We want a small rigid heddle loom for children from about six up, to weave belts, bands and narrow scarves on the lap or at a table. Most kids give up while the loom is being set up, so we'll sell it threaded, with the first rows woven. Think 3,000 a year at a middle price. We're a small wooden-toy works: metal parts have to be bought off the shelf, and there's money for one simple outside tool, not two.

It has to suit our yarn and pattern cards: warp yarn 1.4 mm thick, weft 2 mm, 8 warp ends to the inch. The kit warp is 20 ends and 2 m long, and the loom must store what isn't being woven. Later the child should be able to make cloth up to 75 mm wide. I'd like at least 200 mm woven before the cloth has to be moved on, and moving it on should need no tools and leave no small bits to lose. A well-tightened warp pulls about 60 N in all. A child's fingers must be able to set that, and it mustn't slip.

Keep the frame under 600 mm long and 170 mm wide, and the loom under 800 g without yarn, so it sits on a small lap. On a table it should stand by itself without the stored yarn rubbing. No edges that snag yarn or scratch hands, please.

**Design reasoning**

## What the yarn and the child ask for

- Eight ends to the inch is a 3.175 mm thread pitch. Threads pass alternately through an eye and a slot, so the heddle repeats every 6.35 mm.
- Cloth draws in as it is woven. I assume a 2.75 mm pitch in the cloth, so 75 mm needs 28 ends.
- The load case is 60 N along the warp, carried from the rear of the loom to the front. The warp runs above the frame, so it also bends the frame.
- I assume a child puts 0.5 N·m on a finger knob.

## Holding the warp at both ends

| Choice | Option | Verdict |
|---|---|---|
| Warp store | 30 mm roller with ratchet | About 21 turns for 2 m (94 mm a turn), plus journals and a pawl to buy. Rejected |
| | Flat board, notched over the rail tails | 261 mm a turn; the rails stop it turning. Chosen |
| Front end | Second flat board | Cannot set tension between its fixed positions. Rejected |
| | Clamp with two finger knobs | Takes any length of cloth. Chosen |
| Heddle | Separate wooden slats | 48,000 a year to pierce and glue, with 1.1 mm walls beside the eyes that would split. Rejected |
| | One moulded reed | Uses the one tool we can afford. Chosen |
| Frame | Cross rails tenoned between side rails | Four joints to cut and fit. Rejected |
| | Two plates laid across the rails | Rebates set the spacing; glue and brads hold. Chosen |

## Length comes from one turn of the board

The warp beam is 114 mm between its winding edges and 19 mm thick, with R3 edges, so one turn is 261 mm. The child weaves that much, opens the clamp, draws the beam off the rails, unwinds one turn, puts it back and clamps the cloth again.

Cloth can start about 70 mm from the front, just behind the clamp. After 261 mm its edge is at 331 mm. When the heddle is lifted, its lower bar must pass ahead of the rear plate, so the reed's front face can stand no further back than 438 mm. That leaves 107 mm for the shuttle. Wound warp lengthens a turn: on the fourth layer it is about 292 mm, and 76 mm is left. The rear plate ends at 498 mm, the beam at 517 mm and the rails at 546 mm. The last 29 mm lets a slack beam slip back without leaving the rails.

Two turns lie side by side in each thread pitch. Eight turns of the kit warp are therefore four layers, or 5.6 mm. A 7 mm relief in the rear plate and 7 mm feet under the beam make room for them. On a table the loom rests on these feet and the rails' front ends, sloping about 6° toward the child.

## Frame under an off-centre pull

The warp leaves the beam about 58 mm above the rails' axis. That gives 60 × 58 = 3.5 N·m, or 1.7 N·m per rail. A 19 mm square rail with R3 edges has a section modulus near 1,080 mm³, so it sees 1.6 MPa.

The beam's notches have 0.8 mm of play in height. Under load the beam tips until it jams on the rails, up to 0.8/19, or 2.4°. The pull seats it against the rear plate, so it needs no latch.

## Clamp for small fingers

The fixed jaw is glued and screwed to the front plate. The loose jaw slides on two M5 × 55 carriage bolts, 133 mm apart. At 0.5 N·m each nut gives 0.5/(0.2 × 0.005) = 500 N. With friction of 0.3 on two faces, 1,000 N holds about 600 N.

A 12 mm rib on the loose jaw presses the yarn into a shallow groove. The groove has R10 against the rib's R6, so its lips do not crease the cloth. The jaw opens 9 mm, and the narrowest gap for yarn is then 8.3 mm. The front plate stops at the fixed jaw's rear face, so cloth can drop straight through.

Wing nuts could be unscrewed and lost, and would leave 8 mm of threaded bolt bare behind them. Each nut is therefore a plain M5 nut epoxied into a maple knob, 20 mm square and 18 mm deep. The bolt's end lies 3.5 mm inside the knob, and deeper as the jaw opens.

The last thread of each bolt is upset all round once its knob is on. It shears at about 13 × 0.4 mm × 240 MPa = 1,250 N, and a child's turn pushes with 500 N. The 14.8 mm of bolt behind the washer, less the 4.7 mm nut and the 0.8 mm upset thread, leaves 9.3 mm of travel. With 50 mm bolts and a 12 mm bar the jaw would open only about 6 mm. The gap of 5.7 mm would then be too near the thickness of the cloth, which can be 2 + 1.4 + 2 = 5.4 mm; hence 55 mm bolts and a 14 mm bar.

## Shed, heddle and shuttle

The reed has 16 slats with an eye in each and 15 slots between, 31 places in all. Free slot height is 65 mm. With the heddle near the rear plate, the eye threads stand 29.5 mm from the slot threads at either end of the lift, centre to centre: tension draws each to the near end of its 6 mm eye, so 32.5 − 3 = 29.5 mm. Well forward on a table, the lower bar meets the table first and the down shed is smaller. The wound shuttle is 5 + 2 × 2 = 9 mm thick, and about 13 mm where the turns crowd together at its notches.

The heddle bars are 105 mm long between rails 114 mm apart, 4.5 mm clear each side. The shuttle is 220 mm long, so it stands out 34 mm on each side of the 152 mm frame for the hands.

## Materials and processes for 3,000 a year

| Piece | Material | Process and what it asks |
|---|---|---|
| Rails | Maple | Moulded on four sides, ends routed; one section |
| Front and rear plates | Maple | Planed strip, rebates routed, drilled in a jig; grain across the loom |
| Front beam, clamping bar | Maple | Planed strip, routed and drilled; grooves run through |
| Grip rib | Maple | Stock dowel, ends routed |
| Knobs | Maple | Moulded square strip, drilled and cut off; ends routed in a jig |
| Warp beam | Maple | Planed board, routed; rounded inside corners |
| Heddle bars | Maple | Strip, grooved; the saw dips for a gate pocket |
| Shuttle | Maple | Thin strip, notches routed |
| Reed | ABS | Two-plate mould parted in mid-slat; draft, no undercuts |

All the pieces in the table but the rails are tumbled: the wood to ease its edges, the reed to take off flash. The rails are too long for that, so the router chamfers their ends.

Bought: carriage bolts, washers, M5 nuts, 3.5 × 20 wood screws, 1.2 × 20 brads and yarn.

## Building and threading it

1. Set the rails against the plates' shoulders; glue and nail.
2. Set the front beam flush with the plate's ends and rear edge; glue and screw from below.
3. Drive in the bolts. Their square necks bite the maple.
4. Epoxy the nuts into the knobs. Add rib, glued clamping bar, washers and knobs; the knobs cramp the glue joint. Then back each bolt's head with a steel bar and upset its last thread with a punch through the knob.
5. Epoxy the heddle bars to the reed, since wood glue does not take on ABS.
6. Thread the heddle, knot and wind the warp, slide on the beam, and clamp.
7. Wind the shuttle and weave the first rows.

## Check against the brief

| Target | Verdict |
|---|---|
| Frame under 600 × 170 mm | Met: 546 × 152 mm, or 158 mm over the corners of the knobs |
| Under 800 g | Met with average maple: about 730 g. 977 cm³ of maple at 0.70 g/cm³ is 684 g; the reed adds 17 g and hardware 29 g. At 0.77 g/cm³ the loom reaches 800 g, so heavier boards must be sorted out |
| 8 ends to the inch | Met: 3.175 mm pitch; the 1.4 mm warp runs in 2 mm eyes and 2.15 mm slots |
| Cloth 75 mm wide | Met on the assumed draw-in: 30 × 2.75 + 1.4 = 84 mm |
| 200 mm between moves | Met: 261 mm |
| Store a 2 m warp | Met for the 20-end kit; open at full width until the ridge below is cured, then to be tested |
| Set and hold 60 N by finger | Holding: met by calculation, about 600 N; to be tested with children. Setting: not shown. One hand must pull the cloth taut while the other turns a knob; if 60 N is beyond a six-year-old's hand, the clamp needs a tensioner |
| No tools, no loose bits | No tools: met. No loose bits: met by calculation. The knobs stop at the bolts' upset threads, which hold 1,250 N against a child's 500 N |
| Stored yarn off the table | Met for the kit warp, with the feet down; open at full width |
| No snagging edges | Met on the drawing: wood and reed eased, and the bolts' threaded ends at least 3.5 mm inside the knobs; to be tested with yarn and hands |
| Middle price | Not costed; mould, bought parts and labour must be priced at 3,000 a year before release |

Weak spots, which I accept unless marked open:

- Open: a full-width warp winds over its own gathered ends and makes a ridge. Four layers leave 1.4 mm of the 7 mm relief and feet, and the bunched ends need more. The gathered ends must be led clear of the wound warp, or relief and feet must deepen.
- With a slack warp the beam is loose.
- Nothing latches the heddle. It weighs about 44 g and barely sinks on a tight warp, so one hand must press it down as well as lift it.
- The front beam has no locating feature and must be set flush by hand.
- The bolt heads sit 2.75 mm above the front plate. They are driven in, so no tool has to turn them.

design.py (build123d, millimetres) builds the pieces and their assembly, and ends with product, the parts list, where each made piece names the folder of its shop programs. Its other words: bodies: what moves as one, the first standing still; joins: how the copies of a body hold; joints: a tree, each at 0 in the pose drawn; after: joints that move first; holds_by: the pair that keeps a setting, or hand, or load; loose: taken away before the rest moves; lifted: off the floor for this move; stops: copies that meet at the end of a range; cables: drawn only; order: each copy with the way it comes from, and how far; show: about six seconds of the product at work; comes_out: pulls right out; slack: loose by nature, but captive; yearly: how many are made in a year; spec: the ratings, loads, sizes and flows of such a product; turn: leaves its place by turning.

FILE: design.py
"""Children's rigid heddle loom, 4-inch weaving width."""

from math import asin, atan2, degrees, hypot, radians, tan

from build123d import *


# Frame. Its y runs from the front ends of the rails, its z from their undersides.
WIDTH = 152
RAIL, RAIL_R = 19, 3
RAIL_L = 546
RAIL_X = (WIDTH - RAIL) / 2
RAIL_BREAK = 1.5  # a chamfer round the front end takes the place of sanding
LEAD, LEAD_ANGLE = 2, 30  # bevel on the tail, which leads the warp beam on
LEAD_L = LEAD / tan(radians(LEAD_ANGLE))
PLATE_W, PLATE_T, PLATE_R = 50, 8, 1.5
REBATE = 2  # under each end of a plate; its shoulders cup the rails' edges and set their spacing
PLATE_Z = RAIL - REBATE
DECK_Z = PLATE_Z + PLATE_T
REAR_Y = 448
RELIEF_W, RELIEF_D, RELIEF_R = 110, 7, 7  # room for ten turns of warp behind the rear plate
BRAD_D, BRAD_L, BRAD_HEAD = 1.2, 20, 1.7  # DIN 1152
REAR_BRADS = (12, 38)
FRONT_BRADS = (17, 40)  # the second lies under the front beam
BRAD_YS = [*FRONT_BRADS, *[REAR_Y + y for y in REAR_BRADS]]

# Clamp
JAW_H, JAW_R = 19, 2
BEAM_T, BAR_T, BAR_END_R = 19, 14, 4
RIB_D, RIB_L = 12, 148
RIB_SEAT, RIB_BITE = 4, 2  # depth of the rib's groove in the bar and in the front beam
BED_D = 20  # the beam's groove is flatter than the rib, so that its lips don't crease the cloth
RIB_FORK = 13  # the rib's ends are forked round the bolts, so that no second hole has to line up with the bar's
BEAM_Y = PLATE_W - BEAM_T
RIB_Y = PLATE_W - RIB_BITE + RIB_D / 2
BAR_Y = RIB_Y + RIB_D / 2 - RIB_SEAT
BOLT_Z = DECK_Z + JAW_H / 2
BOLT_D, BOLT_L, BOLT_PITCH, BOLT_THREAD = 5, 55, 0.8, 16  # DIN 603 M5x55
HEAD_D, HEAD_H, HEAD_RIM = 13.5, 3.3, 0.6
NECK, NECK_L, NECK_R = 5, 3.5, 1  # the bolt's square neck, which bites its own seat in the round hole
SHANK_HOLE = 4.9  # a drive fit in the front beam
BOLT_HOLE = 6.5  # lets the loose jaw cock, so that one nut at a time can be turned
WASHER_D, WASHER_BORE, WASHER_T = 12.7, 5.6, 1.2  # SAE No. 10, wide enough not to crush the maple
NUT_D, NUT_H = 9.2, 4.7  # ISO 4032 M5, measured over its corners
NUT_PROUD = 0.3  # the nut, not its knob, bears on the washer
KNOB_W, KNOB_R, KNOB_L, KNOB_EDGE_R = 20, 4, 18, 1.5  # long enough to hide the bolt's end
KNOB_SEAT, KNOB_BORE = 9.5, 7  # for the nut and its epoxy, and for the bolt's end and the punch that upsets it
NUT_Y = BAR_Y + BAR_T + WASHER_T
NUT_ANGLES = (5, 70)
JAW_OPENING = 9  # 8 mm then pass between rib and beam, and the nuts are just short of the upset threads
SCREW_D, SCREW_L, SCREW_HEAD, SCREW_X = 3.5, 20, 7, 38  # up into the front beam
SCREW_Y = BEAM_Y + BEAM_T / 2
SCREW_HOLE, PILOT_D, PILOT_DEPTH = 3.8, 2.5, 14

# Warp beam
WARP_H, WARP_T, WARP_R = 114, 19, 3
WARP_Y, WARP_Z = REAR_Y + PLATE_W, RAIL / 2
FOOT_W, FOOT_H = 12, RELIEF_D  # two feet keep the wound warp off the table
NOTCH_PLAY = 0.8
NOTCH_W, NOTCH_R = RAIL + NOTCH_PLAY, RAIL_R + NOTCH_PLAY / 2
NOTCH_X = RAIL_X - NOTCH_W / 2
KNOT_D, KNOT_DEPTH, KNOT_X, KNOT_Z = 25, 14, 52, -34  # the warp's knot bears on the floor of this recess
KNOT_SLOT = 6  # runs in from the beam's end, so that the edges which the warp is wound on stay whole

# Heddle
SLATS, SLAT_PITCH, SLAT_W, SLAT_T = 16, 6.35, 4.2, 2.9
EYE_W, EYE_H, EYE_R = 2, 6, 0.5
SWELL_T, SWELL_FLAT, SWELL_L, SWELL_R = 4, 18, 26, 8
EDGE_R = 0.5  # on both mouths of every eye and slot, where the yarn runs
DRAFT, PARTING = 0.5, SLAT_T / 2
FREE_H = 65
HEDDLE_L, HEDDLE_T, HEDDLE_H, HEDDLE_R = 105, 15, 14, 1.5
GROOVE_W, GROOVE_DEPTH, GLUE_ROOM = 3.2, 7, 0.3
POCKET_R, POCKET_DEPTH = 20, 0.8  # a dip in the groove's floor takes the vestige of the reed's gate
BAND = 4  # joins the slats inside each bar
REED_W, REED_H = (SLATS - 1) * SLAT_PITCH + SLAT_W, FREE_H + 2 * (GROOVE_DEPTH - GLUE_ROOM)
HEDDLE_Y, HEDDLE_Z = 400, 45

# Shuttle
SHUTTLE_L, SHUTTLE_W, SHUTTLE_T, SHUTTLE_R = 220, 24, 5, 1.5
FORK_W, FORK_L, TIP_R = 7, 19, 2
SHUTTLE_Y, SHUTTLE_Z, SHUTTLE_ANGLE = 241, 51, 41

# The loom stands on the front ends of its rails and the feet of the warp beam.
HEEL_Y, HEEL_Z = WARP_Y + WARP_R - RAIL_BREAK, WARP_H / 2 + FOOT_H - WARP_Z - WARP_R
FRAME = Rot(degrees(atan2(HEEL_Z, HEEL_Y) + asin(WARP_R / hypot(HEEL_Y, HEEL_Z))), 0, 0) * Pos(0, -RAIL_BREAK, 0)
HEDDLE = FRAME * Pos(0, HEDDLE_Y, HEDDLE_Z)
SHUTTLE = FRAME * Pos(0, SHUTTLE_Y, SHUTTLE_Z) * Rot(0, 0, SHUTTLE_ANGLE)
SIDES = (-1, 1)
FROM_CORNER = (Align.MIN, Align.MIN)
UPRIGHT = (Align.CENTER, Align.CENTER, Align.MIN)
HANGING = (Align.CENTER, Align.CENTER, Align.MAX)


def make_rail():
    with BuildPart() as rail:
        with BuildSketch(Plane.XZ), Locations((0, RAIL / 2)):
            RectangleRounded(RAIL, RAIL, RAIL_R)
        extrude(amount=-RAIL_L)
        half = [(RAIL / 2 - RAIL_BREAK, 0), (RAIL / 2, RAIL_BREAK), (RAIL / 2, RAIL_L - LEAD_L), (RAIL / 2 - LEAD, RAIL_L)]
        for roll in (0, 90):
            with BuildSketch(Pos(0, 0, RAIL / 2) * Rot(0, roll, 0)):
                Polygon(*half, *[(-x, y) for x, y in reversed(half)], align=None)
            extrude(amount=RAIL, both=True, mode=Mode.INTERSECT)
    return rail.part


def cross_plate():
    """What both plates share: the board and its two rebates."""
    with BuildPart() as plate:
        with BuildSketch(Plane.YZ):
            RectangleRounded(PLATE_W, PLATE_T, PLATE_R, align=FROM_CORNER)
        extrude(amount=WIDTH / 2, both=True)
        with BuildSketch(Plane.XZ), Locations((0, REBATE - RAIL / 2)), GridLocations(WIDTH, 0, 2, 1):
            RectangleRounded(2 * RAIL, RAIL, RAIL_R)
        extrude(amount=-PLATE_W, mode=Mode.SUBTRACT)
    return plate.part


def make_front_plate():
    with BuildPart() as plate:
        add(cross_plate())
        with Locations(*[(s * RAIL_X, y, PLATE_T) for s in SIDES for y in FRONT_BRADS]):
            CounterSinkHole(BRAD_D / 2, BRAD_HEAD / 2, counter_sink_angle=90)
        with Locations(*[Pos(s * SCREW_X, SCREW_Y) * Rot(180, 0, 0) for s in SIDES]):
            CounterSinkHole(SCREW_HOLE / 2, SCREW_HEAD / 2, counter_sink_angle=90)
    return plate.part


def make_rear_plate():
    with BuildPart() as plate:
        add(cross_plate())
        with BuildSketch(), Locations((0, PLATE_W + RELIEF_R)):
            RectangleRounded(RELIEF_W, 2 * (RELIEF_D + RELIEF_R), RELIEF_R)
        extrude(amount=PLATE_T, mode=Mode.SUBTRACT)
        with Locations(*[(s * RAIL_X, y, PLATE_T) for s in SIDES for y in REAR_BRADS]):
            CounterSinkHole(BRAD_D / 2, BRAD_HEAD / 2, counter_sink_angle=90)
    return plate.part


def make_front_beam():
    """The fixed jaw. Its origin lies on the front face, level with the bolts."""
    with BuildPart() as beam:
        with BuildSketch(Plane.YZ):
            with Locations((BEAM_T / 2, 0)):
                RectangleRounded(BEAM_T, JAW_H, JAW_R)
            with Locations((BEAM_T - RIB_BITE + BED_D / 2, 0)):
                Circle(BED_D / 2, mode=Mode.SUBTRACT)
        extrude(amount=WIDTH / 2, both=True)
        with Locations(Plane.XZ), GridLocations(2 * RAIL_X, 0, 2, 1):
            Hole(SHANK_HOLE / 2)
        with Locations(*[(s * SCREW_X, BEAM_T / 2, -JAW_H / 2) for s in SIDES]):
            Hole(PILOT_D / 2, PILOT_DEPTH)
    return beam.part


def make_clamping_bar():
    """The loose jaw. Its origin lies on the front face, level with the bolts."""
    with BuildPart() as bar:
        with BuildSketch(Plane.YZ):
            with Locations((BAR_T / 2, 0)):
                RectangleRounded(BAR_T, JAW_H, JAW_R)
            with Locations((RIB_Y - BAR_Y, 0)):
                Circle(RIB_D / 2, mode=Mode.SUBTRACT)
        extrude(amount=WIDTH / 2, both=True)
        with BuildSketch() as plan:
            Rectangle(WIDTH, BAR_T, align=(Align.CENTER, Align.MIN))
            fillet(plan.vertices().group_by(Axis.Y)[-1], BAR_END_R)
        extrude(amount=JAW_H, both=True, mode=Mode.INTERSECT)
        with Locations(Plane.XZ), GridLocations(2 * RAIL_X, 0, 2, 1):
            Hole(BOLT_HOLE / 2)
    return bar.part


def make_grip_rib():
    with BuildPart() as rib:
        with BuildSketch(Plane.YZ):
            Circle(RIB_D / 2)
        extrude(amount=RIB_L / 2, both=True)
        with BuildSketch(Plane.XZ), GridLocations(RIB_L, 0, 2, 1):
            SlotOverall(2 * RIB_FORK, BOLT_HOLE)
        extrude(amount=RIB_D, both=True, mode=Mode.SUBTRACT)
    return rib.part


def make_warp_beam():
    """Its origin lies on the front face, midway between the rails and between the edges that the warp is wound on."""
    with BuildPart() as beam:
        with BuildSketch(Plane.XZ):
            with Locations((0, -FOOT_H / 2)):
                Rectangle(WIDTH, WARP_H + FOOT_H)
            with Locations((0, -WARP_H / 2 - 2 * FOOT_H)):
                RectangleRounded(WIDTH - 2 * FOOT_W, 4 * FOOT_H, FOOT_H, mode=Mode.SUBTRACT)
        extrude(amount=-WARP_T)
        fillet(beam.edges().filter_by(Axis.Y, reverse=True).filter_by(Axis.Z, reverse=True), WARP_R)
        with BuildSketch(Plane.XZ):
            with GridLocations(2 * (NOTCH_X + RAIL), 0, 2, 1):
                RectangleRounded(2 * RAIL, NOTCH_W, NOTCH_R)
            SlotCenterPoint((WIDTH / 2, KNOT_Z), (KNOT_X, KNOT_Z), KNOT_SLOT)
        extrude(amount=-WARP_T, mode=Mode.SUBTRACT)
        with Locations(Plane.XZ), Locations((KNOT_X, KNOT_Z)):
            Hole(KNOT_D / 2, KNOT_DEPTH)
    return beam.part


def make_heddle_bar():
    """The grooved face lies at z = 0 and looks up."""
    with BuildPart() as bar:
        with BuildSketch(Plane.YZ):
            RectangleRounded(HEDDLE_T, HEDDLE_H, HEDDLE_R, align=(Align.CENTER, Align.MAX))
            Rectangle(GROOVE_W, GROOVE_DEPTH, align=(Align.CENTER, Align.MAX), mode=Mode.SUBTRACT)
        extrude(amount=HEDDLE_L / 2, both=True)
        with BuildSketch(Plane.XZ), Locations((0, POCKET_R - GROOVE_DEPTH - POCKET_DEPTH)):
            Circle(POCKET_R)
        extrude(amount=GROOVE_W / 2, both=True, mode=Mode.SUBTRACT)
    return bar.part


def make_reed():
    """Lies on its flat back; the slats swell round their eyes. The mould parts in mid-slat, away from the rounded mouths."""
    with BuildPart() as reed:
        with BuildSketch(Plane.XY.offset(PARTING)):
            Rectangle(REED_W, REED_H)
            with GridLocations(SLAT_PITCH, 0, SLATS - 1, 1):
                SlotOverall(REED_H - 2 * BAND, SLAT_PITCH - SLAT_W, rotation=90, mode=Mode.SUBTRACT)
            with GridLocations(SLAT_PITCH, 0, SLATS, 1):
                RectangleRounded(EYE_W, EYE_H, EYE_R, mode=Mode.SUBTRACT)
        extrude(amount=SWELL_T, both=True, taper=DRAFT)
        with BuildSketch(Plane.YZ) as side:
            half = [(REED_H, 0), (REED_H, SLAT_T), (SWELL_L / 2, SLAT_T), (SWELL_FLAT / 2, SWELL_T)]
            Polygon(*half, *[(-y, z) for y, z in reversed(half)], align=None)
            fillet(side.vertices().filter_by_position(Axis.X, -SWELL_L, SWELL_L), SWELL_R)
        extrude(amount=REED_W, both=True, mode=Mode.INTERSECT)
        mouths = reed.edges().filter_by(lambda edge: all(abs(v.Z - PARTING) > EDGE_R for v in edge.vertices()))
        fillet(mouths, EDGE_R)
    return reed.part


def make_shuttle():
    with BuildPart() as shuttle:
        with BuildSketch(Plane.YZ):
            RectangleRounded(SHUTTLE_W, SHUTTLE_T, SHUTTLE_R)
        extrude(amount=SHUTTLE_L / 2, both=True)
        with BuildSketch() as plan:
            Rectangle(SHUTTLE_L, SHUTTLE_W)
            with GridLocations(SHUTTLE_L, 0, 2, 1):
                SlotOverall(2 * FORK_L, FORK_W, mode=Mode.SUBTRACT)
            tips = plan.vertices().group_by(Axis.X)
            fillet(tips[0] + tips[-1], TIP_R)
        extrude(amount=SHUTTLE_T, both=True, mode=Mode.INTERSECT)
    return shuttle.part


def make_carriage_bolt():
    with BuildPart() as bolt:
        with BuildSketch(Plane.XZ):
            with BuildLine():
                Polyline((0, HEAD_H), (0, 0), (HEAD_D / 2, 0), (HEAD_D / 2, HEAD_RIM))
                TangentArc((0, HEAD_H), (HEAD_D / 2, HEAD_RIM), tangent=(1, 0))
            make_face()
        revolve(axis=Axis.Z)
        with BuildSketch():
            RectangleRounded(NECK, NECK, NECK_R)
        extrude(amount=-NECK_L)
        Cylinder(BOLT_D / 2, BOLT_L, align=HANGING)
        chamfer(bolt.edges().sort_by(Axis.Z)[0], BOLT_PITCH / 2)
    return bolt.part


def make_washer():
    with BuildPart() as washer:
        Cylinder(WASHER_D / 2, WASHER_T, align=UPRIGHT)
        Hole(WASHER_BORE / 2)
    return washer.part


def make_nut():
    with BuildPart() as nut:
        with BuildSketch():
            RegularPolygon(NUT_D / 2, 6)
        extrude(amount=NUT_H)
        Hole(BOLT_D / 2)
    return nut.part


def make_knob():
    """Its origin lies on the face that looks at the washer."""
    with BuildPart() as knob:
        with BuildSketch():
            RectangleRounded(KNOB_W, KNOB_W, KNOB_R)
        extrude(amount=KNOB_L)
        rims = knob.edges().group_by(Axis.Z)
        fillet(rims[0] + rims[-1], KNOB_EDGE_R)
        Hole(KNOB_BORE / 2)
        Cylinder(KNOB_SEAT / 2, NUT_H - NUT_PROUD, align=UPRIGHT, mode=Mode.SUBTRACT)
    return knob.part


def make_countersunk(d, length, head):
    """A brad or a wood screw, with the top of its head at z = 0."""
    with BuildPart() as pin:
        with BuildSketch(Plane.XZ):
            Polygon((0, 0), (0, -length), (d / 2, d - length), (d / 2, (d - head) / 2), (head / 2, 0), align=None)
        revolve(axis=Axis.Z)
    return pin.part


def make_brad():
    return make_countersunk(BRAD_D, BRAD_L, BRAD_HEAD)


def make_wood_screw():
    return make_countersunk(SCREW_D, SCREW_L, SCREW_HEAD)


if __name__ == "__main__":
    rail, heddle_bar, brad, screw = make_rail(), make_heddle_bar(), make_brad(), make_wood_screw()
    bolt, washer, nut, knob = make_carriage_bolt(), make_washer(), make_nut(), make_knob()
    assembly = Compound(children=[
        *[FRAME * Pos(s * RAIL_X, 0, 0) * rail for s in SIDES],  # Rail
        FRAME * Pos(0, 0, PLATE_Z) * make_front_plate(),  # Front plate-1
        FRAME * Pos(0, REAR_Y, PLATE_Z) * make_rear_plate(),  # Rear plate-1
        *[FRAME * Pos(s * RAIL_X, y, DECK_Z) * brad for y in BRAD_YS for s in SIDES],  # Brad
        FRAME * Pos(0, BEAM_Y, BOLT_Z) * make_front_beam(),  # Front beam-1
        *[FRAME * Pos(s * SCREW_X, SCREW_Y, PLATE_Z) * Rot(180, 0, 0) * screw for s in SIDES],  # Wood screw
        *[FRAME * Pos(s * RAIL_X, BEAM_Y, BOLT_Z) * Rot(90, 0, 0) * bolt for s in SIDES],  # Carriage bolt
        FRAME * Pos(0, RIB_Y, BOLT_Z) * make_grip_rib(),  # Grip rib-1
        FRAME * Pos(0, BAR_Y, BOLT_Z) * make_clamping_bar(),  # Clamping bar-1
        *[FRAME * Pos(s * RAIL_X, BAR_Y + BAR_T, BOLT_Z) * Rot(-90, 0, 0) * washer for s in SIDES],  # Washer
        *[FRAME * Pos(s * RAIL_X, NUT_Y, BOLT_Z) * Rot(-90, 0, a) * nut for s, a in zip(SIDES, NUT_ANGLES)],  # Nut
        *[FRAME * Pos(s * RAIL_X, NUT_Y + NUT_PROUD, BOLT_Z) * Rot(-90, 0, a) * knob for s, a in zip(SIDES, NUT_ANGLES)],  # Knob
        FRAME * Pos(0, WARP_Y, WARP_Z) * make_warp_beam(),  # Warp beam-1
        HEDDLE * Pos(0, SLAT_T / 2, 0) * Rot(90, 0, 0) * make_reed(),  # Reed-1
        *[HEDDLE * Rot(a, 0, 0) * Pos(0, 0, -FREE_H / 2) * heddle_bar for a in (0, 180)],  # Heddle bar
        SHUTTLE * make_shuttle(),  # Shuttle-1
    ])


def at(x, y, z, place=FRAME):
    return list((place * Pos(x, y, z)).position)


def way(x, y, z, place=FRAME):
    return list(((place * Pos(x, y, z)).position - place.position).normalized())


# Yarn: twenty warp ends in five stripes, and one weft.
WARP_D, WEFT_D = 1.4, 2
STRIPES, STRIPE_ENDS, TEAL = ["#c8101c", "#3b6f9c", "#fad22d", "#67b02e", "#c8101c"], 4, "#0a7a8e"
ENDS, END_PITCH, CLOTH_PITCH = len(STRIPES) * STRIPE_ENDS, SLAT_PITCH / 2, 2.75
ROWS, ROW_PITCH, FELL_Y, CLOTH_Z = 7, 2.5, 106, DECK_Z + JAW_H + WARP_D / 2
BEAM_TURNS, SHUTTLE_TURNS = 2, 7
BUNDLE_X = 42  # the gathered ends cross the top of the beam here, on their way from the knot
TAIL_X, TAIL_Y, TAIL_R = -11, 93, 17  # the loose end of the warp curls on the table
WEFT_LOOP = [(37, 118), (39, 160), (26, 186), (-4, 199), (-28, 198), (-52, 185)]


def on(body, points, place=FRAME):
    return [[body, at(*point, place)] for point in points]


def cloth_x(end):
    return (end - (ENDS - 1) / 2) * CLOTH_PITCH


def round_beam(x_top, x_bottom, x_next):
    """One turn on the warp beam: over the top, down the back, under it and up the front."""
    front, back = WARP_Y - WARP_D / 2, WARP_Y + WARP_T + WARP_D / 2
    top, bottom = WARP_Z + (WARP_H + WARP_D) / 2, WARP_Z - (WARP_H + WARP_D) / 2
    return [(x_top, front + WARP_R, top), (x_top, back - WARP_R, top), (x_top, back, top - WARP_R),
            (x_bottom, back, bottom + WARP_R), (x_bottom, back - WARP_R, bottom), (x_bottom, front + WARP_R, bottom),
            (x_bottom, front, bottom + WARP_R), (x_next, front, top - WARP_R)]


def warp_end(end):
    """From its tail on the table, through the clamp and an eye or a slot, to the knot in the warp beam."""
    x, xc = (end - ENDS / 2) * END_PITCH, cloth_x(end)
    across, layer = (end % 5 - 2) * WARP_D, (end // 5 + 0.5) * WARP_D  # its place in the bundle
    curl = [(TAIL_R + across) * Vector(1, 0).rotate(Axis.Z, angle) + Vector(TAIL_X, TAIL_Y, layer) for angle in (180, 135, 90, 45, 0)]
    gap_y = (PLATE_W + BAR_Y) / 2
    path = on("frame", curl, Pos()) + on("frame", [(across, gap_y + TAIL_R, layer), (xc, gap_y, PLATE_Z), (xc, gap_y, DECK_Z)])
    path += on("jaw", [(xc, RIB_Y - RIB_D / 2, BOLT_Z), (xc, PLATE_W, BOLT_Z + RIB_D / 2 - 0.5), (xc, BAR_Y + 1, CLOTH_Z), (xc, BAR_Y + JAW_R, CLOTH_Z)])
    path += on("frame", [(xc, FELL_Y - 1, CLOTH_Z), (xc, FELL_Y, CLOTH_Z)])
    if end % 2:
        path += on("heddle", [(x, y, (EYE_H - WARP_D) / 2) for y in (SLAT_T / 2 - SWELL_T, SLAT_T / 2)], HEDDLE)
    else:
        over_y, over_z = SHUTTLE_Y + x * tan(radians(SHUTTLE_ANGLE)), SHUTTLE_Z + SHUTTLE_T / 2 + WEFT_D + WARP_D / 2
        path += on("frame", [((x + xc) / 2, over_y + y, over_z) for y in (-SHUTTLE_W / 4, SHUTTLE_W / 4)])
    step, bundle = END_PITCH / BEAM_TURNS, BUNDLE_X + across + layer / 4
    wound = [(x, WARP_Y + 1, WARP_Z + WARP_H / 2 + WARP_D / 2)]
    for turn in range(BEAM_TURNS):
        wound += round_beam(x + turn * step, x + (turn + 0.5) * step, x + (turn + 1) * step)
    wound += round_beam(x + END_PITCH, bundle - 10, bundle) + round_beam(bundle, bundle, bundle)[:3]
    spoke = Vector(1, 0).rotate(Axis.Y, 360 * end / ENDS)
    core, bulge = (KNOT_SLOT - WARP_D) / 2, KNOT_D / 2 - WARP_D
    knot = [(WARP_T + WARP_D / 2, core), (WARP_T - 1, core), (KNOT_DEPTH, core), (KNOT_DEPTH / 2, bulge), (WARP_D, core)]
    wound += [Vector(KNOT_X, WARP_Y + y, WARP_Z + KNOT_Z) + r * spoke for y, r in knot]
    return {"d": WARP_D, "finish": STRIPES[end // STRIPE_ENDS] + " fabric", "through": path + on("warp beam", wound)}

def weft():
    """From its tail, over and under the warp row by row, and in a slack loop to the turns on the shuttle."""
    first_y, crimp = FELL_Y - ROWS * ROW_PITCH, (WARP_D + WEFT_D) / 4
    rows = [(cloth_x(0) - x, first_y - y, CLOTH_Z - z) for x, y, z in [(2, 4, 12), (7, 2, 8), (5, -1, 2)]]
    for row in range(ROWS):
        y, ends = first_y + (row + 0.5) * ROW_PITCH, range(ENDS)[::(-1) ** row]
        rows += [(cloth_x(end), y, CLOTH_Z + crimp * (-1) ** (end + row)) for end in ends]
        rows += [(cloth_x(ends[-1]) + WEFT_D * (-1) ** row, y + ROW_PITCH / 2, CLOTH_Z)]
    root, skin = SHUTTLE_L / 2 - FORK_L, (SHUTTLE_T + WEFT_D) / 2
    loop = [(x, y, SHUTTLE_Z - skin) for x, y in WEFT_LOOP]
    wound = []
    for turn in range(SHUTTLE_TURNS):
        y = (turn - (SHUTTLE_TURNS - 1) / 2) * 0.9 * WEFT_D
        run = [(-root, 0.4 * y), (FORK_L - root, y), (root - FORK_L, y), (root, 0.4 * y)]
        wound += [(*p, skin) for p in run] + [(*p, -skin) for p in reversed(run)]
    edge = SHUTTLE_W / 2
    tie = [(-root - 1, 0, skin), (-root - 1, edge, skin), (-root - 1, edge, -skin), (-root + 1, -edge, -skin), (-root + 1, -edge, skin), (-root, 0, skin)]
    return {"d": WEFT_D, "finish": TEAL + " fabric",
            "through": on("frame", rows) + on("shuttle", loop) + on("shuttle", [(-root, -2, -skin), *wound, *tie], SHUTTLE)}


def maple(folder):
    return {"folder": folder, "material": "maple", "finish": "maple"}


BACK, AHEAD, UP, DOWN = way(0, 1, 0), way(0, -1, 0), way(0, 0, 1), way(0, 0, -1)
# Each bolt's last thread is upset once its knob is on, which ends the nut's travel.
NUT_OPEN, NUT_END = (360 * travel / BOLT_PITCH for travel in (JAW_OPENING, BEAM_Y + BOLT_L - BOLT_PITCH - NUT_H - NUT_Y))
UNCLAMPED = {"left nut": NUT_OPEN, "right nut": NUT_OPEN}

PARK, BEAT = HEDDLE_Y + SLAT_T / 2 - REAR_Y, HEDDLE_Y - FELL_Y - SWELL_T  # the reed meets the rear plate, and the cloth
SHED_DOWN, SHED_UP = -2.8, 9.2  # the upper and the lower heddle bar meet the slot ends
PICK = 155  # the shuttle is clear of the heddle; from there the hand takes it anywhere
WARP_PULL = 60
FELL = at(0, FELL_Y, CLOTH_Z)
product = {
    "name": "Children's rigid heddle loom",
    "yearly": 3000,
    "pieces": {
        "Rail": maple("rail"),
        "Front plate": maple("front_plate"),
        "Rear plate": maple("rear_plate"),
        "Front beam": maple("front_beam"),
        "Clamping bar": maple("clamping_bar"),
        "Grip rib": maple("grip_rib"),
        "Knob": maple("knob"),
        "Warp beam": maple("warp_beam"),
        "Heddle bar": maple("heddle_bar"),
        "Shuttle": maple("shuttle"),
        "Reed": {"folder": "reed", "material": "ABS", "finish": "#b99468 plastic"},
        "Carriage bolt": {"bought": "carriage bolt DIN 603 M5x55", "material": "steel", "finish": "zinc steel", "grams": 10,
                          "threads": [{"male": True, "d": BOLT_D, "pitch": BOLT_PITCH, "from": [0, 0, BOLT_THREAD - BOLT_L], "to": [0, 0, -BOLT_L]}]},
        "Washer": {"bought": "flat washer SAE No. 10, 5.6 x 12.7 x 1.2", "material": "steel", "finish": "zinc steel", "grams": 1},
        "Nut": {"bought": "ISO4032 M5", "material": "steel", "finish": "zinc steel", "grams": 1.2,
                "threads": [{"male": False, "d": BOLT_D, "pitch": BOLT_PITCH, "from": [0, 0, 0], "to": [0, 0, NUT_H]}]},
        "Wood screw": {"bought": "WOOD 3.5x20"},
        "Brad": {"bought": "brad nail DIN 1152 1.2 x 20", "material": "steel", "finish": "blackened steel", "grams": 0.18},
    },
    "bodies": {
        "frame": ["Rail-1", "Rail-2"],
        "jaw": ["Clamping bar-1", "Grip rib-1", "Washer-1", "Washer-2"],
        "left nut": ["Nut-1", "Knob-1"],
        "right nut": ["Nut-2", "Knob-2"],
        "warp beam": ["Warp beam-1"],
        "heddle": ["Reed-1", "Heddle bar-1", "Heddle bar-2"],
        "shuttle": ["Shuttle-1"],
    },
    "joins": [
        *[[plate, rail, "glue"] for plate in ("Front plate-1", "Rear plate-1") for rail in ("Rail-1", "Rail-2")],
        ["Front beam-1", "Front plate-1", "glue"],
        # The bolts are driven in: the shank is tight in its hole, and the corners of the neck sink into the maple.
        ["Carriage bolt-1", "Front beam-1", "press"],
        ["Carriage bolt-2", "Front beam-1", "press"],
        ["Grip rib-1", "Clamping bar-1", "glue"],
        # Epoxy, since wood glue doesn't take on steel or ABS.
        ["Knob-1", "Nut-1", "glue"],
        ["Knob-2", "Nut-2", "glue"],
        ["Heddle bar-1", "Reed-1", "glue"],
        ["Heddle bar-2", "Reed-1", "glue"],
    ],
    "joints": [
        *[{"name": name, "type": "screw", "on": "frame", "moves": name, "at": at(s * RAIL_X, NUT_Y, BOLT_Z), "axis": BACK,
           "pitch": BOLT_PITCH, "range": [0, NUT_END]} for s, name in zip(SIDES, ("left nut", "right nut"))],
        {"name": "jaw", "type": "slide", "on": "frame", "moves": "jaw", "at": at(0, BAR_Y, BOLT_Z), "axis": BACK,
         "range": [0, JAW_OPENING], "after": UNCLAMPED, "holds_by": ["Nut-1", "Washer-1"]},
        # The warp's pull holds the beam on; once off the rails it is turned in the hand to let off warp
        {"name": "let off", "type": "slide", "on": "frame", "moves": "warp beam", "at": at(0, WARP_Y, WARP_Z), "axis": BACK,
         "range": [0, RAIL_L - WARP_Y], "after": {**UNCLAMPED, "jaw": JAW_OPENING}, "comes_out": True, "lifted": True},
        # The heddle hangs on the eye ends and slides along them to beat; the hand's free lift is a swing about the fell
        {"name": "heddle", "type": "turn-slide", "on": "frame", "moves": "heddle", "at": FELL, "axis": AHEAD, "about": [1, 0, 0],
         "range": {"slide": [PARK, BEAT], "turn": [SHED_DOWN, SHED_UP]}, "after": {"pick.slide": -PICK}, "holds_by": "hand", "slack": True},
        # The shuttle lies on the lower layer of the warp; the hand's free path is a slide across and a swing up to the other shed
        {"name": "pick", "type": "turn-slide", "on": "frame", "moves": "shuttle", "at": FELL, "axis": [1, 0, 0],
         "range": {"slide": [-PICK, PICK], "turn": [0, SHED_UP / 2]}, "loose": True},
    ],
    "stops": [
        {"joint": "jaw", "at": 0, "between": ["Grip rib-1", "Front beam-1"]},  # the squeezed yarn lies between them
        {"joint": "jaw", "at": JAW_OPENING, "between": ["Washer-1", "Nut-1"]},
        {"joint": "heddle.slide", "at": PARK, "between": ["Reed-1", "Rear plate-1"]},
        {"joint": "let off", "at": 0, "between": ["Warp beam-1", "Rear plate-1"]},
    ],
    "cables": [*[warp_end(end) for end in range(ENDS)], weft()],
    "spec": {"size": [RAIL_L, None, None], "loads": [{"on": "Warp beam-1", "newtons": WARP_PULL, "way": AHEAD, "at": at(0, WARP_Y, WARP_Z + WARP_H / 2)},
                                                      {"on": "Clamping bar-1", "newtons": WARP_PULL, "way": BACK, "at": at(0, BAR_Y, DECK_Z + JAW_H)}]},
    "order": [
        {"put": ["Rail-1", "Rail-2"]},
        {"put": ["Front plate-1", "Rear plate-1"], "from": UP, "travel": 20},
        {"put": [f"Brad-{n}" for n in range(1, 2 * len(BRAD_YS) + 1)], "from": UP, "travel": 30},
        {"put": ["Front beam-1"], "from": UP, "travel": 20},
        {"put": ["Wood screw-1", "Wood screw-2"], "from": DOWN, "travel": 40},
        {"put": ["Carriage bolt-1", "Carriage bolt-2"], "from": AHEAD, "travel": 85},
        # Rib and bar are glued together on the bolts, which line them up; the knobs cramp them while the glue sets.
        {"put": ["Grip rib-1"], "from": BACK, "travel": 40},
        {"put": ["Clamping bar-1"], "from": BACK, "travel": 40},
        {"put": ["Washer-1", "Washer-2"], "from": BACK, "travel": 20},
        {"group": "left nut", "steps": [{"put": ["Nut-1"]}, {"put": ["Knob-1"], "from": BACK, "travel": 20}]},
        {"put": ["@left nut"], "from": BACK, "travel": 20},
        {"group": "right nut", "steps": [{"put": ["Nut-2"]}, {"put": ["Knob-2"], "from": BACK, "travel": 20}]},
        {"put": ["@right nut"], "from": BACK, "travel": 20},
        {"group": "heddle", "steps": [{"put": ["Heddle bar-1"]}, {"put": ["Reed-1"], "from": UP, "travel": 20},
                                      {"put": ["Heddle bar-2"], "from": UP, "travel": 20}]},
        # The heddle is threaded and the beam wound first; they go on together, and the nuts are then tightened on the warp
        {"put": ["@heddle"], "from": UP, "travel": 80},
        {"put": ["Warp beam-1"], "from": BACK, "travel": 60},
        {"put": ["Shuttle-1"], "from": way(1, 0, 0, SHUTTLE), "travel": 220},
    ],
    "show": [
        {"move": {"heddle.turn": SHED_DOWN}, "seconds": 0.4},
        {"move": {"pick.slide": -PICK}, "seconds": 0.7},
        {"move": {"heddle.slide": BEAT, "heddle.turn": 0}, "seconds": 0.7},
        {"move": {"heddle.slide": 0}, "seconds": 0.7},
        {"move": {"heddle.turn": SHED_UP, "pick.turn": SHED_UP / 2}, "seconds": 0.7},
        {"move": {"pick.slide": PICK}, "seconds": 1.3},
        {"move": {"heddle.slide": BEAT, "heddle.turn": 0, "pick.turn": 0}, "seconds": 0.8},
        {"move": {"heddle.slide": 0, "heddle.turn": SHED_DOWN}, "seconds": 0.7},
        {"move": {"pick.slide": 0}, "seconds": 0.7},
        {"move": {"heddle.turn": 0}, "seconds": 0.3},
    ],
}
